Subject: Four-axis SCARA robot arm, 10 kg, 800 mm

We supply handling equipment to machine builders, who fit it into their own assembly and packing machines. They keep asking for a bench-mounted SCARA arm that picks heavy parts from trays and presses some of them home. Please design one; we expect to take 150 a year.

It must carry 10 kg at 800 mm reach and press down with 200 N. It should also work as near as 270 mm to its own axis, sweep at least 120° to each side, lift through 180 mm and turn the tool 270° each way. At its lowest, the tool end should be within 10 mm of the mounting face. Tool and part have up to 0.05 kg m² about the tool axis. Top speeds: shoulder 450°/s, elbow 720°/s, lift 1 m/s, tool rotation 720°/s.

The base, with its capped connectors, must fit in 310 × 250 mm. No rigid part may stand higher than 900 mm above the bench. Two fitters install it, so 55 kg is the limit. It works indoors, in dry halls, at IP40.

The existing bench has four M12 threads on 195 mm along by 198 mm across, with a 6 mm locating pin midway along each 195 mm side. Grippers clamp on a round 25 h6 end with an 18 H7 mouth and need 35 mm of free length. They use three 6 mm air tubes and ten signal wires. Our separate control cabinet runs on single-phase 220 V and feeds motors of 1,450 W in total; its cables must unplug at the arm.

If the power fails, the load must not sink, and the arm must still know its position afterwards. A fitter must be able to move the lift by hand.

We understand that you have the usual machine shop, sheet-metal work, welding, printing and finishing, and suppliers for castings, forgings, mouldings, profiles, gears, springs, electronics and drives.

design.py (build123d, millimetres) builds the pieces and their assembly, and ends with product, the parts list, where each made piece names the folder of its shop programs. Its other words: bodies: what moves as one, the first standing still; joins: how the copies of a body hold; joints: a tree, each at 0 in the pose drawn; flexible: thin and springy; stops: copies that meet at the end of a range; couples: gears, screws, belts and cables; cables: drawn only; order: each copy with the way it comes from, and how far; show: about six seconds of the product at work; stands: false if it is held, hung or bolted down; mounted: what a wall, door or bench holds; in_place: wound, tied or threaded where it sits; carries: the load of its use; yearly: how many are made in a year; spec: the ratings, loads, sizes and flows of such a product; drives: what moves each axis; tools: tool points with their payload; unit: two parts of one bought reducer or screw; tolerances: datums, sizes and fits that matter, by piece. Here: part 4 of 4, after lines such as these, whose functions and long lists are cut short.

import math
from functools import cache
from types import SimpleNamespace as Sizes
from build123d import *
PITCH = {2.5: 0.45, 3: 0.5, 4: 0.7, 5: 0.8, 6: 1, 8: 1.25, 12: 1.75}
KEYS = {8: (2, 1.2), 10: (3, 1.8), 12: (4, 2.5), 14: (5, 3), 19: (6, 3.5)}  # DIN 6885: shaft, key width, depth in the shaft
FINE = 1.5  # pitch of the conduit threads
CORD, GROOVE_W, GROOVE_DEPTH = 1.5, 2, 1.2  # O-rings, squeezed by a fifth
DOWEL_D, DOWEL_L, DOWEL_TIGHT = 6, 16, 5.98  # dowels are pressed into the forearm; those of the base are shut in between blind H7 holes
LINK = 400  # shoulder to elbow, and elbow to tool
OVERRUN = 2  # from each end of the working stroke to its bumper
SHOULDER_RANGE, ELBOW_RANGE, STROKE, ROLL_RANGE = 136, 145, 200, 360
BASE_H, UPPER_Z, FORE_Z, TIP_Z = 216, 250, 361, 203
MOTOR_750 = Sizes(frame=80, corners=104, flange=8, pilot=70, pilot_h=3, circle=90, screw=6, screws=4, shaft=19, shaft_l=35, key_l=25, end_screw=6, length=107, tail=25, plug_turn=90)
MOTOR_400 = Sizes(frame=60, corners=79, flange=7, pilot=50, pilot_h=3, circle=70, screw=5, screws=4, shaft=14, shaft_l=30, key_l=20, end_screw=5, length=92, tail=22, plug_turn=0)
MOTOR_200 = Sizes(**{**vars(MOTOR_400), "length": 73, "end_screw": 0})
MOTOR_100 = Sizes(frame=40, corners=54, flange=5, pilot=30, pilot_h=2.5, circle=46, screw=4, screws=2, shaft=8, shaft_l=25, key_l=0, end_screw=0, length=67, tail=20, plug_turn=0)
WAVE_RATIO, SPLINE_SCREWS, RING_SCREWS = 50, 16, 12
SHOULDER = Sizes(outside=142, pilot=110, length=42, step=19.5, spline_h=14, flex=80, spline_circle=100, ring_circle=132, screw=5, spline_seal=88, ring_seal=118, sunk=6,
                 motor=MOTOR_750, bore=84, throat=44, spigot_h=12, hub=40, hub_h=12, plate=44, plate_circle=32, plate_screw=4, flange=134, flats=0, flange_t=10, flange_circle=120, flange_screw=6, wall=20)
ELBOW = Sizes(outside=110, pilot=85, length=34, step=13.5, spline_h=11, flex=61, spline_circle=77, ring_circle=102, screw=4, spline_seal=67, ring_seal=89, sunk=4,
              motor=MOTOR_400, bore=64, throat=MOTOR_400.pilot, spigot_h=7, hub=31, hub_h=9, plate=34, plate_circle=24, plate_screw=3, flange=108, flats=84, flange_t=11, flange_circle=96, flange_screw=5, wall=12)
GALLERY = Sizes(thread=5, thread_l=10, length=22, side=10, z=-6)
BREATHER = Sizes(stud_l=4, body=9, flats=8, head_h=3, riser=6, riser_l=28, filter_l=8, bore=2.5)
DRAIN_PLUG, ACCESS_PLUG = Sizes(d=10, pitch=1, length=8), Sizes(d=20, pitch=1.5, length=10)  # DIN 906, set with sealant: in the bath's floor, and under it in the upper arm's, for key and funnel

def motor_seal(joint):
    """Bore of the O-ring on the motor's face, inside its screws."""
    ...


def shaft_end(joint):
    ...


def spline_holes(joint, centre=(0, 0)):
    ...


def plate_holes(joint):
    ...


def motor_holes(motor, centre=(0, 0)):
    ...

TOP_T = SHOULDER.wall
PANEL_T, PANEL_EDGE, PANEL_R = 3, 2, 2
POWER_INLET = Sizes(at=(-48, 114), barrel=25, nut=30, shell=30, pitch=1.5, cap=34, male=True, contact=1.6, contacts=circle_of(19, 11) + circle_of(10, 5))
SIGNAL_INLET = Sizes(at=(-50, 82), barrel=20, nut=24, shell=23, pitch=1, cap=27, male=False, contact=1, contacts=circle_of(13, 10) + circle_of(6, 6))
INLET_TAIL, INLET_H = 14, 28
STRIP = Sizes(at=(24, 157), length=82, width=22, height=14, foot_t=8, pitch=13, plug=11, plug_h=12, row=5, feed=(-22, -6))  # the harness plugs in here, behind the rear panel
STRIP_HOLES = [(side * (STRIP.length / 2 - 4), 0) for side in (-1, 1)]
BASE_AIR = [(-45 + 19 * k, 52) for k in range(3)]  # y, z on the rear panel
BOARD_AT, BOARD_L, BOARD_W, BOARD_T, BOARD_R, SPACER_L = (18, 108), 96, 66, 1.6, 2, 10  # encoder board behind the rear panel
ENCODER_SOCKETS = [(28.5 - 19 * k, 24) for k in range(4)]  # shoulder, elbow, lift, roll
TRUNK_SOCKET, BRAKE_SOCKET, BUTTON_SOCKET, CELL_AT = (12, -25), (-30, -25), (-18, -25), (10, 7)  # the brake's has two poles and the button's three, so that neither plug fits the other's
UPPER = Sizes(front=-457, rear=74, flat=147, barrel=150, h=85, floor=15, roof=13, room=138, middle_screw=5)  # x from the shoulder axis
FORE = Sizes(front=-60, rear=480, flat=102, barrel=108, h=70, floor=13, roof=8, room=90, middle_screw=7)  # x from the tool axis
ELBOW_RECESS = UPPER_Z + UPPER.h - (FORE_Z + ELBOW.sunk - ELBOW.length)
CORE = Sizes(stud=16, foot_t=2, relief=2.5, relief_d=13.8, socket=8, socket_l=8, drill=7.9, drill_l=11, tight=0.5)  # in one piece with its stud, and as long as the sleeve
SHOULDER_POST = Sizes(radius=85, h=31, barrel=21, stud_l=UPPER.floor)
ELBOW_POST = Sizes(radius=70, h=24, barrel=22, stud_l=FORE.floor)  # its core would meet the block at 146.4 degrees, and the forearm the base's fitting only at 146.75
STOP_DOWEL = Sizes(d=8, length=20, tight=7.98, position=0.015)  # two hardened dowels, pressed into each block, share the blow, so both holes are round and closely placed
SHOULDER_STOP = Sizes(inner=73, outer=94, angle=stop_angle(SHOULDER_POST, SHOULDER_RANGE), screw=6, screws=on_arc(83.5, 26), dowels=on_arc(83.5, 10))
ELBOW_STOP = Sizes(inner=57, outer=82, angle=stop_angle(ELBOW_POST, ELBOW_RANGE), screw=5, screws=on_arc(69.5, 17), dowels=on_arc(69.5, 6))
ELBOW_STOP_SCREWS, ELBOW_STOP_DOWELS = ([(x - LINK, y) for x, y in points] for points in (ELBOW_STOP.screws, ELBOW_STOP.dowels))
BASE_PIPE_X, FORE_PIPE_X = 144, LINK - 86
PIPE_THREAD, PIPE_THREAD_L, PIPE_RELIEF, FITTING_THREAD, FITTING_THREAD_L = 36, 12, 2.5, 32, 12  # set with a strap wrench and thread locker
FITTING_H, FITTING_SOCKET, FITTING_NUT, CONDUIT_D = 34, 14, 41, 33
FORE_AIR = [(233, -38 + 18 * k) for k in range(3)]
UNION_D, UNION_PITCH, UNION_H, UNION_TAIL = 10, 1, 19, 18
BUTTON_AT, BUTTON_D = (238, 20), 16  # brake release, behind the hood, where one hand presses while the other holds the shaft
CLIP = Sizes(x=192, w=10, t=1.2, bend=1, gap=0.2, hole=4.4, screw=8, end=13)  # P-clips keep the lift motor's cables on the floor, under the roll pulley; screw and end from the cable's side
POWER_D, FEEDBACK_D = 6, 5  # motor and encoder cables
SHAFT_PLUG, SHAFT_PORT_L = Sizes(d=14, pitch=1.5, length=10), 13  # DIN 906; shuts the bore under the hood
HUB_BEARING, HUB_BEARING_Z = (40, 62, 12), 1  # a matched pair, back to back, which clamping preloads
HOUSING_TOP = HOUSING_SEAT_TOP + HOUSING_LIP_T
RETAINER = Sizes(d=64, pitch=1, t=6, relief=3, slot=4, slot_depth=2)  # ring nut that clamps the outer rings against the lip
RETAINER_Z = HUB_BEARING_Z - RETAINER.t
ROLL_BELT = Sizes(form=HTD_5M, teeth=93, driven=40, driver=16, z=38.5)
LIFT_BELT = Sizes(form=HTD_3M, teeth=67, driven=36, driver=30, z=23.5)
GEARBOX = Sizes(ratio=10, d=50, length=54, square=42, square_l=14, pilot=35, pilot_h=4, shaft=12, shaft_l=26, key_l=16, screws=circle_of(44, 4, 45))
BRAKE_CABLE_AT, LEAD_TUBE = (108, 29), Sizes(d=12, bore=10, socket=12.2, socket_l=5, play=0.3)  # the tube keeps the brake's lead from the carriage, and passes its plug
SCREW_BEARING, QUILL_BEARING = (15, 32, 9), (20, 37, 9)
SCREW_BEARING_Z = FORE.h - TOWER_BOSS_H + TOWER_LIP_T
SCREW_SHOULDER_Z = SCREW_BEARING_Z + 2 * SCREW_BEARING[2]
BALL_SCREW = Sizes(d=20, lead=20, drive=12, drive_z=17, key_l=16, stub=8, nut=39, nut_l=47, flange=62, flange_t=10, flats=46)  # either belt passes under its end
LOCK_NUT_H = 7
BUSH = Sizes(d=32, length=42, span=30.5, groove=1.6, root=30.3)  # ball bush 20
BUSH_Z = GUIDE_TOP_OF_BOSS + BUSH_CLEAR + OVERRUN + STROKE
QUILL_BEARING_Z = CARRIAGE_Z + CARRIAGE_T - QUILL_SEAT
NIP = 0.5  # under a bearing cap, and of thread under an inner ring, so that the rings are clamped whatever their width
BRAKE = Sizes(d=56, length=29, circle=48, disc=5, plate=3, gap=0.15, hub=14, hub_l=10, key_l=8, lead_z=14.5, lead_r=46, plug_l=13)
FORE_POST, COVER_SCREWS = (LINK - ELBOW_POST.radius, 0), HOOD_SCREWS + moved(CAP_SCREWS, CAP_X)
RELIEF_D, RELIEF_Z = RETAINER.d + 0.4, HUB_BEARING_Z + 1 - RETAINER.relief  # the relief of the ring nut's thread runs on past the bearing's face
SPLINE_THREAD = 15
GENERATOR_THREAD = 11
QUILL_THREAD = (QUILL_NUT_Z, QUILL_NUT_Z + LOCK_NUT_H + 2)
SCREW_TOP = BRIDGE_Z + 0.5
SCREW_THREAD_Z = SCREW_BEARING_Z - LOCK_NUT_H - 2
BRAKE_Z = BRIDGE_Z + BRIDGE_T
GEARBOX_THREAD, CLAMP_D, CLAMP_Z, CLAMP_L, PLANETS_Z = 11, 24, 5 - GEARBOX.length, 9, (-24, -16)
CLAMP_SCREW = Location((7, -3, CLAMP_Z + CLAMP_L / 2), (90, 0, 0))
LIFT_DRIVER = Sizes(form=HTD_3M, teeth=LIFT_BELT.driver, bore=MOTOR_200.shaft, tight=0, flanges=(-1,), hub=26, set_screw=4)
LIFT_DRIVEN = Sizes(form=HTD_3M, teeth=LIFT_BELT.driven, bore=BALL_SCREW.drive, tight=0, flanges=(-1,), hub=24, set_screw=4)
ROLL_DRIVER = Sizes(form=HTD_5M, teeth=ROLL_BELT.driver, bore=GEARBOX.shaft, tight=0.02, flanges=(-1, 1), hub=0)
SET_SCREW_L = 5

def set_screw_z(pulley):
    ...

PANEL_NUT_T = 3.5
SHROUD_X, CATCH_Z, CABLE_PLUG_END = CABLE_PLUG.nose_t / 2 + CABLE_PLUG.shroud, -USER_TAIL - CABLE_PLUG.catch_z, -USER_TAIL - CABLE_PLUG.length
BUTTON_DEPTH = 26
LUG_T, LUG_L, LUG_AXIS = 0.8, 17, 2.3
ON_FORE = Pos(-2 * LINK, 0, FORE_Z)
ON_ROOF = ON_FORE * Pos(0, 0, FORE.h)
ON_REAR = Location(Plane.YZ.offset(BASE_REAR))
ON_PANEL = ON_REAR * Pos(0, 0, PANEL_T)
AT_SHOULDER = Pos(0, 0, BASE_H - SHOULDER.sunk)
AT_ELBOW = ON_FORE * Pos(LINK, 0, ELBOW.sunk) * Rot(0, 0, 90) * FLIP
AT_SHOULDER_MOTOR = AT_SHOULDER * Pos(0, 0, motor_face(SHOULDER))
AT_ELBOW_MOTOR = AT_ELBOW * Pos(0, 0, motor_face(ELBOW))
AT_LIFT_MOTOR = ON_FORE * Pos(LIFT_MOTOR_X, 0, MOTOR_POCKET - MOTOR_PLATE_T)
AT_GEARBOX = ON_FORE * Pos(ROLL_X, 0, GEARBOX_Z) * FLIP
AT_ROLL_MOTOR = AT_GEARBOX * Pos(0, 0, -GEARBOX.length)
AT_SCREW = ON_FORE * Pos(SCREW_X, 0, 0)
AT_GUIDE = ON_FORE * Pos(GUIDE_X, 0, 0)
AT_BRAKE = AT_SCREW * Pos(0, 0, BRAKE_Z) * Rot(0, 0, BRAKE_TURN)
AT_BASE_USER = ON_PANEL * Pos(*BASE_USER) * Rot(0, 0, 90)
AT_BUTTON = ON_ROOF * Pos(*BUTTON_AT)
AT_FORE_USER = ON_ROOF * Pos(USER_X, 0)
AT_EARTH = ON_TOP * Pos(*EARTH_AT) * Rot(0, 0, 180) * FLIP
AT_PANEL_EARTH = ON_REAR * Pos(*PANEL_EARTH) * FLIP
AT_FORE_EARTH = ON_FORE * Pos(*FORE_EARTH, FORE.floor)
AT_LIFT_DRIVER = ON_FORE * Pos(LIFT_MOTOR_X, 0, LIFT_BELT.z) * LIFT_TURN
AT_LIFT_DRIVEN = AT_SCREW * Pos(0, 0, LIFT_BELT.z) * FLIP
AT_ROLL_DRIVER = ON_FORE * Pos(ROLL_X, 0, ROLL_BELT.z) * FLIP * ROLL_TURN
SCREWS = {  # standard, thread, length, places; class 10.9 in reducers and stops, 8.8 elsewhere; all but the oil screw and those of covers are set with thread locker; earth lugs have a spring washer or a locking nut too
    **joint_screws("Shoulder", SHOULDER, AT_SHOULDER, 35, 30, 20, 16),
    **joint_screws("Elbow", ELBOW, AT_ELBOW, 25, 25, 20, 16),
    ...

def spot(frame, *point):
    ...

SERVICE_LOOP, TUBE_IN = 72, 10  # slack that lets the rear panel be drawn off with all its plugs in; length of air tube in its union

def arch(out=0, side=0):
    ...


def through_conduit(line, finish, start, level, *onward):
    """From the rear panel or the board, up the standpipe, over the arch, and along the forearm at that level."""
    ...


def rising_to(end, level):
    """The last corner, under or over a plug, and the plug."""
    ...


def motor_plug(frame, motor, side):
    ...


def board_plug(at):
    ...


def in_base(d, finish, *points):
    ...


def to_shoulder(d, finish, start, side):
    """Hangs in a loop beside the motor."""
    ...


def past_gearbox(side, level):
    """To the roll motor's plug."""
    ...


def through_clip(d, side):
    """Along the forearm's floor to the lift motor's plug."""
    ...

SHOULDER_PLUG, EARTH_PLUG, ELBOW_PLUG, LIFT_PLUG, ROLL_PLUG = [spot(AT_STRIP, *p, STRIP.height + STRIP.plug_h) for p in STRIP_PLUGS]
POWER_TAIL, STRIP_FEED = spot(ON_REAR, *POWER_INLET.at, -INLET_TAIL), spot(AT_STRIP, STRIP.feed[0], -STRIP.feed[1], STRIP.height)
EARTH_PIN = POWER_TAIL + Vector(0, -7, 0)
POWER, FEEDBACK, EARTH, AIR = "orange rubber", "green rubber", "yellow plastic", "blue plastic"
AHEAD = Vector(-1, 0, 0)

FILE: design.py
# Rails, all from the controller. Its two-channel stop and guard inputs ramp the four drives down, and then cut them and the brake's output (stop category 1);
# without power, each drive's dynamic brake shorts its motor's windings:
#   servo output, 3 x 220 V, by the power connector and its laced tail to the plug strip: shoulder 4.8 A (15 A peak), elbow 2.8 A (9 A), lift 1.6 A (5 A), roll 1.1 A (3.5 A);
#     one 4 x 0.75 mm2 cable from a plug of the strip to each motor's power plug
#   protective earth, 1.5 mm2, from the power connector's leading pin to a screw on the rear panel, and by the strip to one each on the top plate and the forearm;
#     the fourth core of each motor cable earths its motor; the upper arm holds nothing electric
#   24 V, 1 A, by the signal connector and the trunk cable to the encoder board
#   5 V, 0.4 A, from the board's converter, behind a 500 mA fuse, and 3.6 V from its cell, behind a resistor and a diode: one six-core cable, with the data pair, from the board to each motor's encoder plug
#   brake, 24 V, 0.38 A: the controller's relay or the release button, joined by diodes on the board, where a 24 V suppressor lets the coil's current fall fast;
#     one two-core cable to the brake on the bridge, and one, on the outer poles of a three-pole plug, to the button on the forearm
#   user lines: ten cores of 0.2 mm2, plugged into the back of each panel connector, and three 6 mm air tubes from the rear panel to the forearm
CABLES = [
    {"d": CONDUIT_D, "finish": "black plastic", "through": arch()},
    in_base(8, "black plastic", POWER_TAIL, POWER_TAIL + AHEAD * 32, STRIP_FEED + AHEAD * 32, STRIP_FEED),
    to_shoulder(POWER_D, POWER, SHOULDER_PLUG, -1),
    to_shoulder(FEEDBACK_D, FEEDBACK, board_plug(ENCODER_SOCKETS[0]), 1),
    in_base(3, EARTH, EARTH_PLUG, EARTH_PLUG + AHEAD * 80, spot(AT_EARTH, 40, 0, LUG_AXIS), spot(AT_EARTH, LUG_L, 0, LUG_AXIS)),
    in_base(3, EARTH, EARTH_PIN, EARTH_PIN + AHEAD * 25, spot(AT_PANEL_EARTH, 32, 0, 39), spot(AT_PANEL_EARTH, 32, 0, LUG_AXIS), spot(AT_PANEL_EARTH, LUG_L, 0, LUG_AXIS)),
    through_conduit(11, EARTH, EARTH_PLUG + Vector(0, 0, 3.5), FORE.floor + LUG_AXIS, spot(AT_FORE_EARTH, 50, 0, LUG_AXIS), spot(AT_FORE_EARTH, LUG_L, 0, LUG_AXIS)),
    in_base(7, "grey rubber", spot(ON_REAR, *SIGNAL_INLET.at, -INLET_TAIL), spot(ON_REAR, *SIGNAL_INLET.at, -55), board_plug(TRUNK_SOCKET) + AHEAD * 32, board_plug(TRUNK_SOCKET)),
    through_conduit(12, "red plastic", board_plug(BUTTON_SOCKET), 24, *rising_to(spot(AT_BUTTON, 0, 0, -BUTTON_DEPTH - 7), 24)),
    through_conduit(4, POWER, ELBOW_PLUG, 37, spot(ON_FORE, LINK - 42, 35.5, 37), *rising_to(motor_plug(AT_ELBOW_MOTOR, MOTOR_400, 1), 37)),
    through_conduit(5, FEEDBACK, board_plug(ENCODER_SOCKETS[1]), 43, spot(ON_FORE, LINK - 42, 35.5, 43), *rising_to(motor_plug(AT_ELBOW_MOTOR, MOTOR_400, -1), 43)),
    through_conduit(2, POWER, LIFT_PLUG, *through_clip(POWER_D, 1)),
    through_conduit(3, FEEDBACK, board_plug(ENCODER_SOCKETS[2]), *through_clip(FEEDBACK_D, -1)),
    through_conduit(1, POWER, ROLL_PLUG, 36, *past_gearbox(-1, 36)),
    through_conduit(0, FEEDBACK, board_plug(ENCODER_SOCKETS[3]), 42, *past_gearbox(1, 42)),
    through_conduit(9, "red plastic", board_plug(BRAKE_SOCKET), 52, spot(ON_FORE, 270, 35, 52), spot(ON_FORE, *BRAKE_CABLE_AT, 52),
                    spot(ON_FORE, *BRAKE_CABLE_AT, BRAKE_Z + BRAKE.lead_z), spot(AT_BRAKE, BRAKE.lead_r, 0, BRAKE.lead_z)),
    through_conduit(10, "grey rubber", spot(AT_BASE_USER, 0, 0, CABLE_PLUG_END), 24, *rising_to(spot(AT_FORE_USER, 0, 0, CABLE_PLUG_END), 24)),
    *[through_conduit(line, AIR, spot(ON_PANEL, *inlet, TUBE_IN - UNION_TAIL), 30, *rising_to(spot(ON_ROOF, *outlet, TUBE_IN - UNION_TAIL), 30)) for line, inlet, outlet in zip((6, 7, 8), BASE_AIR, FORE_AIR)],
]


# ================================================================== product
def made(name, material, finish, **more):
    return {name: {"folder": name.lower().replace(" ", "_"), "material": material, "finish": finish, **more}}


def unit(bought, *parts):
    """The parts of one bought unit: name, material, finish, grams and threads."""
    return {name: {"bought": bought, "material": material, "finish": finish, "grams": grams, **({"threads": threads[0]} if threads else {})} for name, material, finish, grams, *threads in parts}


def threads(d, points, z0, z1, pitch=None, male=False):
    return [{"male": male, "d": d, "pitch": pitch or PITCH[d], "from": [x, y, z0], "to": [x, y, z1]} for x, y in points]


AXIS = [(0, 0)]


def servo(name, motor, rating, grams):
    end = threads(motor.end_screw, AXIS, motor.shaft_l, motor.shaft_l - 16) if motor.end_screw else []
    return unit(f"AC servo motor {rating}, 220 V, {motor.frame} flange, with oil seal and 23 bit multi-turn absolute encoder",
                (f"{name} motor", "aluminium", "black paint", grams[0]), (f"{name} stator", "electrical steel and copper", "copper", grams[1]),
                (f"{name} rotor", "steel and magnets", "bright steel", grams[2], end), (f"{name} encoder", "PBT-GF30", "dark grey plastic", grams[3]),
                (f"{name} plugs", "PBT-GF30", "black plastic", 8))


def strain_wave(name, joint, rating, grams):
    return {**unit(f"strain wave reducer, hat unit {rating}, with crossed roller bearing",
                   (f"{name} circular spline", "alloy steel", "blackened steel", grams[0]),
                   (f"{name} bearing inner ring", "bearing steel", "blackened steel", grams[1], threads(joint.screw, spline_holes(joint), joint.spline_h, joint.spline_h + SPLINE_THREAD)),
                   (f"{name} bearing outer ring", "bearing steel", "blackened steel", grams[2]), (f"{name} flexspline", "alloy steel", "blackened steel", grams[3]),
                   (f"{name} wave generator", "bearing steel", "bright steel", grams[4], threads(joint.plate_screw, plate_holes(joint), shaft_end(joint), shaft_end(joint) - GENERATOR_THREAD))),
            **{f"{name} {place} seal": {"bought": f"ORING {bore:g}x{CORD}", "material": "rubber NBR"} for place, bore in (("spline", joint.spline_seal), ("ring", joint.ring_seal), ("flange", joint.bore - 2.5), ("motor", motor_seal(joint)))}}


def bearing(name, kind, size, grams):
    return unit(f"{kind}, {size[0]} x {size[1]} x {size[2]}", (f"{name} outer ring", "bearing steel", "ground steel", 0.6 * grams), (f"{name} inner ring", "bearing steel", "ground steel", 0.4 * grams))


def key(name, shaft, length):
    width = KEYS[shaft][0]
    return unit(f"parallel key DIN6885 A {width} x {width} x {length}, steel C45", (name, "steel C45", "bright steel", round(0.0074 * width * width * length, 1)))


def pulley(name, sizes, grams):
    bought = f"timing pulley HTD {sizes.form.pitch}M, {sizes.teeth} teeth, {sizes.form.width} mm belt, bore {sizes.bore}, keyway"
    if sizes.tight:
        return unit(f"{bought}, steel, two flanges, bored for a shrink fit", (name, "steel C45", "blackened steel", grams))
    z = set_screw_z(sizes)
    tapping = [{"male": False, "d": sizes.set_screw, "pitch": PITCH[sizes.set_screw], "from": [0, sizes.bore / 2, z], "to": [0, sizes.bore / 2 + SET_SCREW_L, z]}]
    return unit(f"{bought}, one flange", (name, "aluminium 6061", "aluminium", grams, tapping))


def belt(name, sizes, grams, grade="standard"):
    bought = f"timing belt HTD {sizes.form.pitch}M, {sizes.form.width} wide, endless, {sizes.teeth * sizes.form.pitch} long, {sizes.teeth} teeth, {grade} grade"
    return {name: {"bought": bought, "material": "rubber", "finish": "black rubber", "grams": grams, "flexible": True}}


def inlet_parts(name, nut, cap, inlet, rating, grams):
    coupling = f"M{inlet.shell} x {inlet.pitch}"
    return {**unit(f"round panel connector {coupling}, {rating}",
                   (name, "zinc", WHITE_PAINT, grams[0], threads(inlet.barrel, AXIS, 0, -INLET_TAIL - PANEL_T, FINE, True) + threads(inlet.shell, AXIS, 4, 18, inlet.pitch, True))),
            **unit(f"hex lock nut M{inlet.barrel} x {FINE}", (nut, "brass", "nickel", grams[1], threads(inlet.barrel, AXIS, 0, PANEL_NUT_T, FINE))),
            **unit(f"screw cap {coupling} for a round connector", (cap, "PA6", "white plastic", grams[2], threads(inlet.shell, AXIS, 4, 19, inlet.pitch)))}


def cable_clip(name, d, grams):
    return {name: {"bought": f"nylon P-clip {d} mm, {CLIP.w} wide, M4, black", "material": "PA6", "finish": "black plastic", "grams": grams, "flexible": True}}


def stud(post):
    return threads(CORE.stud, AXIS, -post.stud_l, -CORE.relief, FINE, male=True)

def taper_plug(name, plug, grams):
    thread = [{**entry, "taper": "1:16"} for entry in threads(plug.d, AXIS, 0, -plug.length, plug.pitch, True)]
    return unit(f"taper screw plug DIN906 M{plug.d}x{plug.pitch}, steel, hexagon socket {plug.d // 2}", (name, "mild steel S235", "zinc steel", grams, thread))


def every(name, count=None):
    return [f"{name}-{k + 1}" for k in range(count or len(SCREWS[name][3]))]


def one(*names):
    return [f"{name}-1" for name in names]


def motor_parts(name):
    return one(f"{name} motor", f"{name} stator", f"{name} encoder", f"{name} plugs")


def rotor_parts(name):
    return one(f"{name} rotor", f"{name} key", f"{name} wave generator", f"{name} generator plate", f"{name} shaft screw") + every(f"{name} generator screw")


UP, DOWN, FRONT, REAR = [0, 0, 1], [0, 0, -1], [-1, 0, 0], [1, 0, 0]


def put(what, way=None, travel=40):
    what = [what] if isinstance(what, str) else what
    return {"put": what, "from": way, "travel": travel} if way else {"put": what}


def fasten(name, way, travel=None):
    return put(every(name), way, travel or SCREWS[name][2] + 12)


def direction(frame, *way):
    return [round(v, 4) for v in spot(frame, *way) - frame.position]


def rings(name, number=1):
    return [f"{name} outer ring-{number}", f"{name} inner ring-{number}"]


def reducer_parts(name):
    return one(f"{name} circular spline", f"{name} bearing inner ring", f"{name} bearing outer ring", f"{name} flexspline")


def drive_steps(name, at):
    """Motor, flange and wave generator, built on the bench."""
    out, back = direction(at, 0, 0, 1), direction(at, 0, 0, -1)
    return {"group": f"{name.lower()} drive", "steps": [
        put(motor_parts(name) + one(f"{name} rotor")), put(f"{name} key-1", direction(at, 1, 0, 0), 20), put(f"{name} motor seal-1", out, 50), put(f"{name} motor flange-1", out, 50),
        fasten(f"{name} motor screw", back, 110), put(f"{name} flange seal-1", out, 40), put(f"{name} wave generator-1", out, 40), put(f"{name} generator plate-1", out, 20),
        fasten(f"{name} shaft screw", out), fasten(f"{name} generator screw", out)]}


def stop_steps(name, dowels):
    return {"group": f"{name.lower()} stop", "steps": [put(f"{name} stop block-1"), put(dowels, DOWN, 20)]}


WHITE_PAINT, ALLOY = "white paint", "aluminium 6061-T6"
TOOL_AXIS = [-2 * LINK, 0]
BOARD_PARTS = every("Encoder socket", 4) + one("Brake socket", "Button socket", "Trunk socket", "Cell holder")


def placed_dowels(points, face, way, *seat):
    """A stop's two dowel holes, which go up (1) or down (-1) from a face; they are placed from the reducer's seat, or in the block from each other."""
    holes = [[round(x, 2), round(y, 2), face + way * STOP_DOWEL.length / 4] for x, y in points]
    return {"general": "ISO 2768-mK", "datums": [[holes[0][0], 0, face], *seat, *holes][:3], "features": [{"at": at, "size": "H7", "position": STOP_DOWEL.position} for at in holes]}


def hinge(name, on_body, moves, frame, z, **more):
    return {"name": name, "type": "hinge", "on": on_body, "moves": moves, "at": list(spot(frame, 0, 0, z)), "axis": UP, **more}


product = {
    "name": "Four-axis SCARA robot, 10 kg, 800 mm",
    "yearly": 150,
    "pieces": {
        **made("Base", "cast iron", WHITE_PAINT),
        **made("Top plate", ALLOY, WHITE_PAINT, threads=threads(PIPE_THREAD, [(BASE_PIPE_X, 0)], TOP_T, 0, FINE)),
        **made("Foot cover", "aluminium 5052-H32", "aluminium"),
        **made("Front panel", "aluminium 5052-H32", WHITE_PAINT),
        **made("Rear panel", "aluminium 5052-H32", WHITE_PAINT),
        **made("Encoder board", "FR4", "green"),
        **made("Shoulder motor flange", ALLOY, "aluminium"),
        **made("Elbow motor flange", ALLOY, "aluminium"),
        **made("Shoulder generator plate", "mild steel S235", "blackened steel"),
        **made("Elbow generator plate", "mild steel S235", "blackened steel"),
        **made("Shoulder stop block", "steel C45", "zinc steel"),
        **made("Elbow stop block", "steel C45", "zinc steel"),
        **made("Shoulder post core", "alloy steel 42CrMo4", "blackened steel", threads=stud(SHOULDER_POST)),
        **made("Elbow post core", "alloy steel 42CrMo4", "blackened steel", threads=stud(ELBOW_POST)),
        **made("Shoulder stop post", "TPU", "#d9962b plastic"),
        **made("Elbow stop post", "TPU", "#d9962b plastic"),
        **made("Upper arm", ALLOY, WHITE_PAINT, threads=threads(CORE.stud, [(-SHOULDER_POST.radius, 0)], 0, UPPER.floor, FINE)),
        **made("Upper arm end plate", "aluminium 5052-H32", WHITE_PAINT),
        **made("Forearm", ALLOY, WHITE_PAINT, threads=threads(PIPE_THREAD, [(FORE_PIPE_X, 0)], FORE.h, FORE.h - FORE.roof, FINE) + threads(CORE.stud, [FORE_POST], 0, FORE.floor, FINE)),
        **made("Forearm end plate", "aluminium 5052-H32", WHITE_PAINT),
        **made("Access plate", "aluminium 5052-H32", WHITE_PAINT),
        **made("Standpipe", ALLOY, "black anodised", threads=threads(PIPE_THREAD, AXIS, -PIPE_THREAD_L, -PIPE_RELIEF, FINE, male=True)),
        **made("Swivel ring", "acetal (POM)", "black plastic"),
        **made("Hood", "ABS", "white plastic"),
        **made("Elbow cap", "ABS", "white plastic"),
        **made("Motor pod", "PA12", WHITE_PAINT),
        **made("Spline housing", ALLOY, "polished aluminium", threads=threads(RETAINER.d, AXIS, RETAINER_Z, RELIEF_Z, RETAINER.pitch)),
        **made("Spline hub", "steel C45", "blackened steel"),
        **made("Quill spacer", "free-cutting steel 11SMnPb30", "blackened steel"),
        **made("Pulley flange", ALLOY, "aluminium"),
        **made("Bearing retainer", "steel C45", "blackened steel", threads=threads(RETAINER.d, AXIS, RETAINER.t, 0, RETAINER.pitch, male=True)),
        **made("Roll pulley", ALLOY, "aluminium"),
        **made("Roll bracket", ALLOY, "aluminium"),
        **made("Stop collar", "steel C45", "nickel"),
        **made("Lift motor plate", "mild steel S235", "zinc steel"),
        **made("Lift base", ALLOY, "aluminium"),
        **made("Screw bearing cap", ALLOY, "aluminium"),
        **made("Quill bearing cap", ALLOY, "aluminium"),
        **made("Guide post", "hardened shaft steel", "ground steel"),
        **made("Lift bumper", "rubber NBR", "black rubber"),
        **made("Lift plate", ALLOY, "aluminium"),
        **made("Bridge", "steel C45", "blackened steel"),
        **made("Brake lead tube", "aluminium 6063-T6", "aluminium"),
        **made("Lift buffer", "TPU", "#d9962b plastic"),
        **servo("Shoulder", MOTOR_750, "750 W, 2.39 N m", (780, 820, 760, 130)),
        **servo("Elbow", MOTOR_400, "400 W, 1.27 N m", (420, 370, 360, 80)),
        **servo("Lift", MOTOR_200, "200 W, 0.64 N m", (310, 225, 235, 70)),
        **servo("Roll", MOTOR_100, "100 W, 0.32 N m", (150, 90, 90, 40)),
        **strain_wave("Shoulder", SHOULDER, "32, 50 to 1, 76 N m", (450, 700, 850, 400, 550)),
        **strain_wave("Elbow", ELBOW, "25, 50 to 1, 39 N m, 7500 rpm in oil", (210, 330, 440, 210, 240)),
        **unit("precision planetary gearbox, 50 frame, 10 to 1, 14 N m, 3 arcmin, 700 N radial",
               ("Roll gearbox", "steel", "grey steel", 490, threads(4, GEARBOX.screws, 0, -GEARBOX_THREAD) + threads(4, motor_holes(MOTOR_100), -GEARBOX.length, GEARBOX_THREAD - GEARBOX.length)),
               ("Roll gearbox output", "alloy steel", "bright steel", 80),
               ("Roll gearbox input", "alloy steel", "bright steel", 36, [{"male": False, "d": 3, "pitch": PITCH[3], "from": list(spot(CLAMP_SCREW, 0, 0, -3.5)), "to": list(spot(CLAMP_SCREW, 0, 0, -12))}])),
        **unit("ball screw and nut 20 x 20, ground, C5, 11.1 kN, ends machined",
               ("Ball screw", "bearing steel", "bright steel", 760, threads(BALL_SCREW.d, AXIS, SCREW_SHOULDER_Z, SCREW_TOP, BALL_SCREW.lead, True) + threads(SCREW_BEARING[0], AXIS, SCREW_THREAD_Z, SCREW_BEARING_Z + NIP, 1, True)),
               ("Ball nut", "bearing steel", "grey steel", 382, threads(BALL_SCREW.d, AXIS, -BALL_SCREW.flange_t, BALL_SCREW.nut_l - BALL_SCREW.flange_t, BALL_SCREW.lead))),
        **unit("ball spline 25, hollow shaft and flanged nut with wipers, ends machined",
               ("Spline shaft", "bearing steel", "chrome", 1445, threads(QUILL_BEARING[0], AXIS, QUILL_THREAD[0] - NIP, QUILL_THREAD[1], 1, True)
                + threads(SHAFT_PLUG.d, AXIS, QUILL_THREAD[1], QUILL_THREAD[1] - SHAFT_PORT_L, SHAFT_PLUG.pitch)), ("Spline nut", "bearing steel", "chrome", 540)),
        **unit("spring-applied brake 1 N m, 24 V, 9 W, bore 8", ("Lift brake", "mild steel S235", "zinc steel", 305), ("Lift brake disc", "steel hub, aluminium disc with linings", "black linings", 25)),
        **unit("linear ball bush 20 x 32 x 42, standard, 882 N", ("Ball bush", "bearing steel", "ground steel", 87)),
        "Bush circlip": {"bought": "shaft circlip DIN 471 32 x 1.5, groove 30.3 x 1.6", "material": "spring steel", "finish": "blackened steel", "grams": 3.5, "flexible": True},
        **bearing("Hub bearing", "sealed angular contact ball bearing 7908, 25 degrees, of a preloaded pair, C0 11 kN", HUB_BEARING, 110),
        **bearing("Fixed bearing", "angular contact ball bearing 7002", SCREW_BEARING, 30),
        **bearing("Floating bearing", "sealed ball bearing 6002", SCREW_BEARING, 30),
        **bearing("Quill bearing", "angular contact ball bearing 7904", QUILL_BEARING, 36),
        **unit("bearing lock nut M15 x 1, self-locking", ("Screw lock nut", "steel", "blackened steel", 14, threads(SCREW_BEARING[0], AXIS, 0, LOCK_NUT_H, 1))),
        **unit("bearing lock nut M20 x 1, self-locking", ("Quill lock nut", "steel", "blackened steel", 22, threads(QUILL_BEARING[0], AXIS, 0, LOCK_NUT_H, 1))),
        **pulley("Lift motor pulley", LIFT_DRIVER, 20), **pulley("Ball screw pulley", LIFT_DRIVEN, 30), **pulley("Gearbox pulley", ROLL_DRIVER, 48),
        **belt("Lift belt", LIFT_BELT, 4), **belt("Roll belt", ROLL_BELT, 27, "high-torque"),
        **key("Shoulder key", MOTOR_750.shaft, MOTOR_750.key_l), **key("Elbow key", MOTOR_400.shaft, MOTOR_400.key_l), **key("Lift motor key", MOTOR_200.shaft, MOTOR_200.key_l),
        **key("Gearbox key", GEARBOX.shaft, GEARBOX.key_l), **key("Ball screw key", BALL_SCREW.drive, BALL_SCREW.key_l), **key("Brake key", BALL_SCREW.stub, BRAKE.key_l),
        **taper_plug("Shaft plug", SHAFT_PLUG, 9.4), **taper_plug("Oil drain plug", DRAIN_PLUG, 3.9), **taper_plug("Drain access plug", ACCESS_PLUG, 19.3),
        **unit("flat sealing ring DIN 7603 5 x 9 x 1, copper, for M5", ("Oil screw seal", "copper", "copper", 0.4)),
        **unit("angle breather M5, swivel elbow with gaskets, riser and sintered bronze filter", ("Breather", "brass", "brass", 13, threads(GALLERY.thread, AXIS, 0, -BREATHER.stud_l, male=True))),
        **unit("swivel conduit fitting M32 x 1.5 for 33 mm conduit", ("Conduit fitting", "PA6", "black plastic", 38, threads(FITTING_THREAD, AXIS, 0, -FITTING_THREAD_L, FINE, True))),
        **unit("multi-hole cable grip insert for an M32 fitting, 13 lines", ("Harness grip", "rubber NBR", "black rubber", 4.5)),
        **unit("push-in bulkhead union M10 x 1, 6 mm tube, 10 bar", ("Air union", "brass", "brass", 14, threads(UNION_D, AXIS, 0, 2 - UNION_TAIL, UNION_PITCH, True)), ("Air union collets", "acetal (POM)", "white plastic", 0.5)),
        **unit("hex lock nut M10 x 1", ("Air union nut", "brass", "brass", 2, threads(UNION_D, AXIS, 0, PANEL_NUT_T, UNION_PITCH))),
        **inlet_parts("Power connector", "Power connector nut", "Power connector cap", POWER_INLET, "power, 16 pins of 1.6 and a leading earth pin, 500 V, 13 A", (95, 9, 11)),
        **inlet_parts("Signal connector", "Connector nut", "Connector cap", SIGNAL_INLET, "signal, 16 sockets, 2 A", (55, 6, 7)),
        **unit("pluggable terminal strip, five keyed plugs of 4 poles, 600 V, 9 A", ("Plug strip", "PA6", "green plastic", 50, threads(3, STRIP_HOLES, 0, STRIP.foot_t))),
        **cable_clip("Motor cable clip", POWER_D, 0.65), **cable_clip("Encoder cable clip", FEEDBACK_D, 0.6),
        **unit("panel push button 16 mm, momentary, 3 A", ("Brake release button", "stainless steel 304", "stainless steel", 16, threads(BUTTON_D, AXIS, 0, -15, 1, True))),
        **unit("hex lock nut M16 x 1", ("Button nut", "brass", "nickel", 2.4, threads(BUTTON_D, AXIS, 0, PANEL_NUT_T, 1))),
        **unit("rectangular connector, 10 poles, 2 A, feed-through panel socket with rear header and keyed, hooded plug", ("User connector", "PBT-GF30", "black plastic", 40)),
        **unit("rectangular connector, 10 poles, 2 A, keyed feed-through panel socket with rear header", ("User socket", "PBT-GF30", "black plastic", 20)),
        **unit("crimp plug, 2 x 5 poles at 3 mm, 2 A, keyed, with latch", ("User cable plug", "PA6", "black plastic", 2)),
        **unit("wire-to-board connector XH, 6 poles, header and plug", ("Encoder socket", "PA6", "white plastic", 1)),
        **unit("wire-to-board connector XH, 2 poles, header and plug", ("Brake socket", "PA6", "white plastic", 0.4)),
        **unit("wire-to-board connector XH, 3 poles, header and plug", ("Button socket", "PA6", "white plastic", 0.5)),
        **unit("wire-to-board connector XH, 12 poles, header and plug", ("Trunk socket", "PA6", "white plastic", 2)),
        **unit("board holder for one AA cell", ("Cell holder", "PA6", "black plastic", 5)),
        **unit("primary cell ER14505, 3.6 V, 2.4 Ah", ("Encoder cell", "steel", "purple plastic", 18)),
        **unit("hexagon standoff M3 x 10, tapped through", ("Board spacer", "brass", "brass", 1.7, threads(3, AXIS, 0, SPACER_L))),
        **unit("ring terminal M4, 1.5 mm2", ("Earth lug", "copper", "tin", 0.8)),
        "Dowel": {"bought": f"ISO2338 {DOWEL_D}x{DOWEL_L}"},
        **unit(f"hardened dowel pin {STOP_DOWEL.d} m6 x {STOP_DOWEL.length}, steel, ISO 8734", ("Stop dowel", "hardened steel, 60 HRC", "ground steel", 7.9)),
        "Socket nut": {"bought": "ISO10511 M3"},
        "Earth nut": {"bought": "ISO10511 M4"},
        "Roll bracket washer": {"bought": "ISO7089 M5"},
        "Motor plate washer": {"bought": "ISO7089 M4"},
        "Clip washer": {"bought": "ISO7089 M4"},
        "Earth washer": {"bought": "ISO7089 M4"},
        **unit("spring lock washer M4, DIN 127 B, 4.1 x 7.6 x 0.9", ("Earth spring washer", "zinc steel", "zinc steel", 0.19)),
        **{name: {"bought": f"{standard} M{m}x{length}", "finish": "blackened steel" if "ring" in name else "zinc steel"} for name, (standard, m, length, _) in SCREWS.items()},
    },
    "bodies": {
        "base": one("Base"),
        "shoulder rotor": rotor_parts("Shoulder"),
        "upper arm": one("Upper arm", "Shoulder bearing outer ring", "Shoulder flexspline", "Shoulder ring seal", "Shoulder post core", "Shoulder stop post", "Elbow stop block",
                         "Elbow bearing outer ring", "Elbow flexspline", "Elbow ring seal", "Oil drain plug", "Drain access plug")
        + every("Upper arm end plate", 2) + every("Upper arm end screw") + every("Shoulder ring screw") + every("Elbow ring screw") + every("Elbow stop screw") + every("Stop dowel", 4)[2:],
        "elbow rotor": rotor_parts("Elbow"),
        "forearm": one("Forearm", "Elbow circular spline", "Elbow bearing inner ring", "Elbow spline seal", "Elbow motor flange", "Elbow flange seal", "Elbow motor seal", "Access plate", "Elbow post core", "Elbow stop post",
                       "User connector", "Hood", "Elbow cap", "Motor pod", "Swivel ring", "Spline housing", "Bearing retainer", "Roll belt", "Roll bracket", "Roll gearbox", "Lift motor plate", "Lift belt",
                       "Lift base", "Screw bearing cap", "Guide post", "Bridge", "Floating bearing outer ring", "Lift brake", "Brake lead tube", "Brake release button", "Button nut", "Motor cable clip", "Encoder cable clip",
                       "Lift buffer", "Lift bumper", "Oil screw", "Oil screw seal", "Breather")
        + motor_parts("Elbow") + motor_parts("Lift") + motor_parts("Roll") + ["Standpipe-2", "Conduit fitting-2", "Harness grip-2", "User cable plug-2", "Dowel-3", "Dowel-4"]
        + ["Earth lug-3", "Earth washer-2", "Earth spring washer-2", "Earth screw-2"] + every("Air union", 6)[3:] + every("Air union collets", 6)[3:]
        + [copy for name in ("Forearm end plate", "Hub bearing outer ring", "Fixed bearing outer ring", "Clip washer") for copy in every(name, 2)]
        + [copy for name in ("Roll bracket washer", "Motor plate washer") for copy in every(name, 4)]
        + [copy for name in ("Elbow spline", "Elbow flange", "Elbow motor", "Forearm end", "Access plate", "Forearm socket", "Hood", "Cap", "Pod", "Housing", "Clip", "Roll bracket", "Gearbox", "Roll motor",
                             "Lift motor", "Motor plate", "Lift base", "Screw cap", "Guide post", "Brake") for copy in every(f"{name} screw")],
        "lift rotor": one("Lift rotor", "Lift motor key", "Lift motor pulley", "Lift set screw"),
        "ball screw": one("Ball screw", "Ball screw pulley", "Ball screw key", "Screw lock nut", "Floating bearing inner ring", "Brake key", "Lift brake disc") + ["Lift set screw-2"] + every("Fixed bearing inner ring", 2),
        "carriage": one("Lift plate", "Ball nut", "Ball bush", "Quill bearing cap") + every("Bush circlip", 2) + every("Quill bearing outer ring", 2) + every("Ball nut screw") + every("Quill cap screw"),
        "roll rotor": one("Roll rotor", "Roll gearbox input", "Gearbox clamp screw"),
        "gearbox output": one("Roll gearbox output", "Gearbox key", "Gearbox pulley"),
        "spline hub": one("Spline hub", "Spline nut", "Roll pulley", "Pulley flange") + every("Hub bearing inner ring", 2) + every("Roll pulley screw") + every("Spline nut screw"),
        "tool shaft": one("Spline shaft", "Shaft plug", "Quill spacer", "Quill lock nut", "Stop collar", "Collar screw") + every("Quill bearing inner ring", 2),
    },
    "joins": [
        *[[dowel, "Forearm-1", "press"] for dowel in every("Dowel", 4)[2:]],
        *[[dowel, f"{name} stop block-1", "press"] for dowel, name in zip(every("Stop dowel", 4), ("Shoulder", "Shoulder", "Elbow", "Elbow"))],
        *[[f"{name} stop post-1", f"{name} post core-1", "press"] for name in ("Shoulder", "Elbow")],
        ["Gearbox pulley-1", "Roll gearbox output-1", "press"],
        ["Lift buffer-1", "Lift base-1", "press"],
        ["Lift bumper-1", "Guide post-1", "press"],
        *[[ring, "Spline hub-1", "press"] for ring in every("Hub bearing inner ring", 2)],
        *[[f"Harness grip-{k}", f"Conduit fitting-{k}", "press"] for k in (1, 2)],
        ["Floating bearing inner ring-1", "Ball screw-1", "press"],
        *[[part, "Encoder board-1", "solder"] for part in BOARD_PARTS],
        ["Encoder cell-1", "Cell holder-1", "snap"],
        *[[plug, socket, "snap"] for plug, socket in zip(every("User cable plug", 2), one("User socket", "User connector"))],
        ["Roll gearbox input-1", "Roll rotor-1", "clamp"],
        ["Stop collar-1", "Spline shaft-1", "clamp"],
    ],
    "joints": [  # fully folded, the forearm passes the base's conduit fitting by 10
        hinge("shoulder", "base", "upper arm", AT_SHOULDER, 29, range=[-SHOULDER_RANGE, SHOULDER_RANGE]),
        hinge("elbow", "upper arm", "forearm", AT_ELBOW, 22, range=[-ELBOW_RANGE, ELBOW_RANGE]),
        {"name": "lift", "type": "slide", "on": "forearm", "moves": "carriage", "at": list(spot(AT_GUIDE, 0, 0, BUSH_Z + BUSH.length / 2)), "axis": UP, "range": [-STROKE - OVERRUN, OVERRUN]},  # from buffer to bumper
        hinge("roll", "carriage", "tool shaft", ON_FORE, QUILL_BEARING_Z + QUILL_BEARING[2], range=[-ROLL_RANGE, ROLL_RANGE]),
        hinge("shoulder rotor", "base", "shoulder rotor", AT_SHOULDER_MOTOR, -5),
        hinge("elbow rotor", "forearm", "elbow rotor", AT_ELBOW_MOTOR, -5),
        hinge("ball screw", "forearm", "ball screw", AT_SCREW, SCREW_BEARING_Z + SCREW_BEARING[2]),
        hinge("lift rotor", "forearm", "lift rotor", AT_LIFT_MOTOR, -5),
        hinge("spline hub", "forearm", "spline hub", ON_FORE, HOUSING_TOP / 2),
        hinge("gearbox output", "forearm", "gearbox output", AT_GEARBOX, -5),
        hinge("roll rotor", "forearm", "roll rotor", AT_ROLL_MOTOR, -5),
    ],
    "stops": [{"joint": "lift", "at": -STROKE - OVERRUN, "between": ["Lift plate-1", "Lift buffer-1"]}, {"joint": "lift", "at": OVERRUN, "between": ["Ball bush-1", "Lift bumper-1"]}],
    "couples": [  # the teeth, balls and threads inside the bought units are drawn as plain rings and rods
        {"follows": "shoulder rotor", "drive": "shoulder", "ratio": -WAVE_RATIO, "between": one("Shoulder wave generator", "Shoulder flexspline"), "unit": True},
        {"follows": "elbow rotor", "drive": "elbow", "ratio": WAVE_RATIO, "between": one("Elbow wave generator", "Elbow flexspline"), "unit": True},
        {"follows": "ball screw", "drive": "lift", "ratio": -360 / BALL_SCREW.lead, "between": one("Ball screw", "Ball nut"), "unit": True},
        {"follows": "lift rotor", "drive": "ball screw", "between": one("Lift motor pulley", "Ball screw pulley"), "belt": "Lift belt-1"},
        {"follows": "spline hub", "drive": "roll", "ratio": 1, "between": one("Spline nut", "Spline shaft"), "unit": True},
        {"follows": "gearbox output", "drive": "spline hub", "between": one("Gearbox pulley", "Roll pulley"), "belt": "Roll belt-1"},
        {"follows": "roll rotor", "drive": "gearbox output", "ratio": GEARBOX.ratio, "between": one("Roll gearbox input", "Roll gearbox output"), "unit": True},
    ],
    # Top speeds are those of each axis alone. The controller slows each move to the reducers' peaks, and brakes before the ends of the ranges:
    # with 10 kg and the elbow square, it allows the shoulder 310 degrees a second and the elbow 470
    "drives": [
        {"joint": "shoulder", "by": one("Shoulder stator", "Shoulder rotor"), "rated": 76, "peak": 216, "speed": 450, "brake": False},
        {"joint": "elbow", "by": one("Elbow stator", "Elbow rotor"), "rated": 39, "peak": 98, "speed": 720, "brake": False},
        {"joint": "lift", "by": one("Lift stator", "Lift rotor"), "rated": 210, "peak": 630, "speed": 1000, "brake": True},
        {"joint": "roll", "by": one("Roll stator", "Roll rotor"), "rated": 7, "peak": 14, "speed": 720, "brake": False},  # the drive limits the current to this peak, which is 440 N in the belt
    ],
    "tools": [{"on": "Spline shaft-1", "at": [*TOOL_AXIS, TIP_Z], "payload_kg": 10}],
    "carries": [{"on": ["Spline shaft-1"], "newtons": 100}],
    "cables": CABLES,
    "order": [
        put("Base-1"), put(["Dowel-1", "Dowel-2"], UP, 20), put("Top plate-1", UP), fasten("Top plate screw", UP),
        stop_steps("Shoulder", every("Stop dowel", 4)[:2]), put("@shoulder stop", UP), fasten("Shoulder stop screw", UP),
        *[put(part, DOWN, 20) for part in one("Earth lug", "Earth washer", "Earth spring washer", "Earth screw")],
        {"group": "upper arm", "steps": [
            put(reducer_parts("Shoulder")), put("Shoulder ring seal-1", UP, 20), put("Upper arm-1", UP), fasten("Shoulder ring screw", DOWN, 50), put("Shoulder spline seal-1", DOWN, 20),
            put("Oil drain plug-1", DOWN, 90), put("Drain access plug-1", DOWN, 20),
            put("Elbow ring seal-1", UP, 20), put(reducer_parts("Elbow"), UP), fasten("Elbow ring screw", UP), put("Elbow spline seal-1", UP, 20),
            put("Shoulder post core-1", DOWN), put("Shoulder stop post-1", DOWN), stop_steps("Elbow", every("Stop dowel", 4)[2:]), put("@elbow stop", UP), fasten("Elbow stop screw", UP),
            put("Upper arm end plate-1", FRONT), put(every("Upper arm end screw")[:5], FRONT, 20), put("Upper arm end plate-2", REAR), put(every("Upper arm end screw")[5:], REAR, 20)]},
        put("@upper arm", UP, 60), fasten("Shoulder spline screw", DOWN, 220),
        drive_steps("Shoulder", AT_SHOULDER), {"put": ["@shoulder drive"], "path": [[0, 0, -40], [-160, 0, 0]]}, fasten("Shoulder flange screw", DOWN, 220),
        put("Foot cover-1", DOWN, 20), fasten("Foot cover screw", DOWN),
        {"group": "spindle", "steps": [
            put("Spline housing-1"), put(rings("Hub bearing", 2), DOWN, 70), put(rings("Hub bearing"), DOWN, 60), put("Bearing retainer-1", DOWN, 45),
            put("Spline hub-1", DOWN, 75), put("Pulley flange-1", UP, 20), put("Roll pulley-1", UP, 20), fasten("Roll pulley screw", UP)]},
        {"group": "roll drive", "steps": [
            put(one("Roll gearbox", "Roll gearbox output", "Roll gearbox input")), put("Gearbox key-1", direction(AT_ROLL_DRIVER, 1, 0, 0), 20), put("Roll bracket-1", DOWN), fasten("Gearbox screw", DOWN, 55),
            put("Gearbox pulley-1", DOWN, 45), put(motor_parts("Roll") + one("Roll rotor"), UP), fasten("Roll motor screw", UP, 80),
            fasten("Gearbox clamp screw", direction(AT_GEARBOX * CLAMP_SCREW, 0, 0, 1), 35), {"put": ["Roll belt-1"], "in_place": "threaded"}]},  # looped slack over the gearbox's pulley
        {"group": "lift drive", "steps": [
            put(motor_parts("Lift") + one("Lift rotor")), put("Lift motor key-1", direction(AT_LIFT_DRIVER, 1, 0, 0), 20), put("Lift motor plate-1", UP), fasten("Lift motor screw", DOWN, 85),
            put("Lift motor pulley-1", UP), put("Lift set screw-1", direction(AT_LIFT_DRIVER, 0, 1, 0), 20)]},
        {"group": "carriage", "steps": [
            put("Lift plate-1"), put(rings("Quill bearing"), UP), put(rings("Quill bearing", 2), UP), put("Quill bearing cap-1", UP, 20), fasten("Quill cap screw", UP),
            put("Ball bush-1", DOWN, 50), put("Bush circlip-1", DOWN, 20), put("Bush circlip-2", UP, 20), put(one("Ball screw", "Ball nut"), DOWN, 90), fasten("Ball nut screw", DOWN)]},
        {"group": "lift tower", "steps": [
            put("Lift base-1"), put(rings("Fixed bearing"), UP, 50), put(rings("Fixed bearing", 2), UP), put("Screw bearing cap-1", UP), fasten("Screw cap screw", UP),
            put("Guide post-1", UP), put("Guide post screw-1", DOWN, 50), put("Lift buffer-1", UP, 20), put("@carriage", UP, 100), put("Screw lock nut-1", DOWN, 50),
            put("Ball screw key-1", REAR, 20), put("Ball screw pulley-1", DOWN), put("Lift set screw-2", direction(AT_LIFT_DRIVEN, 0, 1, 0), 20),
            put("Lift bumper-1", UP, 30), put(rings("Floating bearing"), UP), put("Brake key-1", REAR, 15), put("Brake lead tube-1", UP, 20), put("Bridge-1", UP), put("Guide post screw-2", UP),
            put(one("Lift brake", "Lift brake disc"), UP), fasten("Brake screw", UP)]},
        {"group": "forearm", "steps": [
            put("Forearm-1"), put(["Dowel-3", "Dowel-4"], UP, 20), put("Earth lug-3", UP, 20), put("Earth washer-2", UP, 70), put("Earth spring washer-2", UP, 70), put("Earth screw-2", UP, 70),
            put("@spindle", DOWN, 60), fasten("Housing screw", DOWN, 50),
            put("@roll drive", UP, 70), put(every("Roll bracket washer", 4), UP, 170), fasten("Roll bracket screw", UP, 180),
            put("@lift tower", UP, 70), fasten("Lift base screw", UP), {"put": ["Lift belt-1"], "path": [[0, 0, -12.5], [33, 0, 0], [0, 0, -30]]},
            put("@lift drive", DOWN), put(every("Motor plate washer", 4), DOWN, 80), fasten("Motor plate screw", DOWN, 95),
            put(one("Spline shaft", "Spline nut"), DOWN, 420), fasten("Spline nut screw", DOWN, 80), put("Quill spacer-1", UP, 30), put("Quill lock nut-1", UP, 20), put("Shaft plug-1", UP, 20),
            put("Stop collar-1", DOWN, 70), fasten("Collar screw", [0, -1, 0], 45), put("Elbow post core-1", DOWN), put("Elbow stop post-1", DOWN)]},
        put("@forearm", UP, 60), fasten("Elbow spline screw", UP, 100),
        drive_steps("Elbow", AT_ELBOW), put("@elbow drive", UP, 110), fasten("Elbow flange screw", UP, 120), put("Breather-1", REAR, 50),
        # The elbow is filled by syringe with gear oil ISO VG 68, about 0.1 l, until it stands at the filler
        put("Oil screw seal-1", REAR, 50), fasten("Oil screw", REAR, 55),
        put(every("Standpipe", 2), UP, 30), put("Swivel ring-1", UP, 20), put(every("Conduit fitting", 2), UP, 30),
        *[put([f"Air union-{k}", f"Air union collets-{k}"], UP, 30) for k in (4, 5, 6)],
        put("User connector-1", UP, 20), fasten("Forearm socket screw", UP), put("Brake release button-1", UP), put("Button nut-1", DOWN, 70),
        # The harness, made on the bench, is drawn through conduit, fittings and standpipes line by line: the user cable first, the air tubes last.
        # It is plugged in the forearm, and only then do the slit grips and the clips go round it; its other ends are plugged as the rear panel goes on
        put("User cable plug-2", DOWN, 65), put(every("Harness grip", 2), UP, 50),
        put(one("Motor cable clip", "Encoder cable clip"), UP, 15), put(every("Clip washer", 2), UP, 60), fasten("Clip screw", UP, 70),
        {"group": "board", "steps": [put("Encoder board-1"), put(BOARD_PARTS, FRONT, 20), put("Encoder cell-1", FRONT, 25)]},
        {"group": "rear panel", "steps": [
            put("Rear panel-1"), put(one("Power connector", "Signal connector"), REAR), put(one("Power connector nut", "Connector nut"), FRONT), put(one("Power connector cap", "Connector cap"), REAR, 25),
            put("Plug strip-1", FRONT, 20), fasten("Strip screw", REAR),
            *[put([f"Air union-{k}", f"Air union collets-{k}"], REAR, 30) for k in (1, 2, 3)], put(every("Air union nut", 3), FRONT, 25),
            put("User socket-1", REAR, 20), fasten("Base socket screw", REAR), put(every("Socket nut", 2), FRONT, 15),
            fasten("Panel earth screw", REAR), put("Earth lug-2", FRONT, 15), put("Earth nut-1", FRONT, 15), put(every("Board spacer", 4), FRONT, 20), fasten("Spacer screw", REAR),
            put("@board", FRONT, 30), fasten("Board screw", FRONT), put("User cable plug-1", FRONT, 20)]},
        put("@rear panel", REAR, 50), fasten("Rear panel screw", REAR), put("Front panel-1", FRONT), fasten("Front panel screw", FRONT),
        put("Access plate-1", DOWN, 15), fasten("Access plate screw", DOWN), put("Motor pod-1", DOWN, 90), fasten("Pod screw", DOWN),
        put("Hood-1", UP, 360), fasten("Hood screw", UP, 35), put("Elbow cap-1", UP, 60), fasten("Cap screw", UP),
        put("Forearm end plate-1", FRONT), put(every("Forearm end screw")[:5], FRONT, 20), put("Forearm end plate-2", REAR), put(every("Forearm end screw")[5:], REAR, 20),
    ],
    "show": [
        {"move": {"shoulder": 25, "elbow": 85, "roll": -110}, "seconds": 1.1},
        {"move": {"lift": -180}, "seconds": 0.5},
        {"move": {"lift": 0}, "seconds": 0.5},
        {"move": {"shoulder": -55, "elbow": -65, "roll": 260}, "seconds": 1.6},
        {"move": {"lift": -190, "roll": 300}, "seconds": 0.6},
        {"move": {"lift": 0}, "seconds": 0.5},
        {"move": {"shoulder": 0, "elbow": 0, "roll": 0}, "seconds": 1.2},
    ],
    "tolerances": {
        "Top plate": placed_dowels(SHOULDER_STOP.dowels, TOP_T, -1, [SHOULDER.pilot / 2, 0, TOP_T - SHOULDER.sunk / 2]),
        "Shoulder stop block": placed_dowels(SHOULDER_STOP.dowels, 0, 1),
        "Upper arm": placed_dowels(ELBOW_STOP_DOWELS, UPPER.h, -1, [ELBOW.outside / 2 - LINK, 0, UPPER.h - ELBOW_RECESS / 2]),
        "Elbow stop block": placed_dowels(ELBOW_STOP.dowels, 0, 1),
    },
    "stands": False,
    "mounted": ["Base-1"],
    "spec": {"grams": 46000, "volts": 220, "watts": 1450, "ip": 40,
             "loads": [{"on": "Spline shaft-1", "newtons": 200, "way": UP, "at": [*TOOL_AXIS, TIP_Z]}]},
}
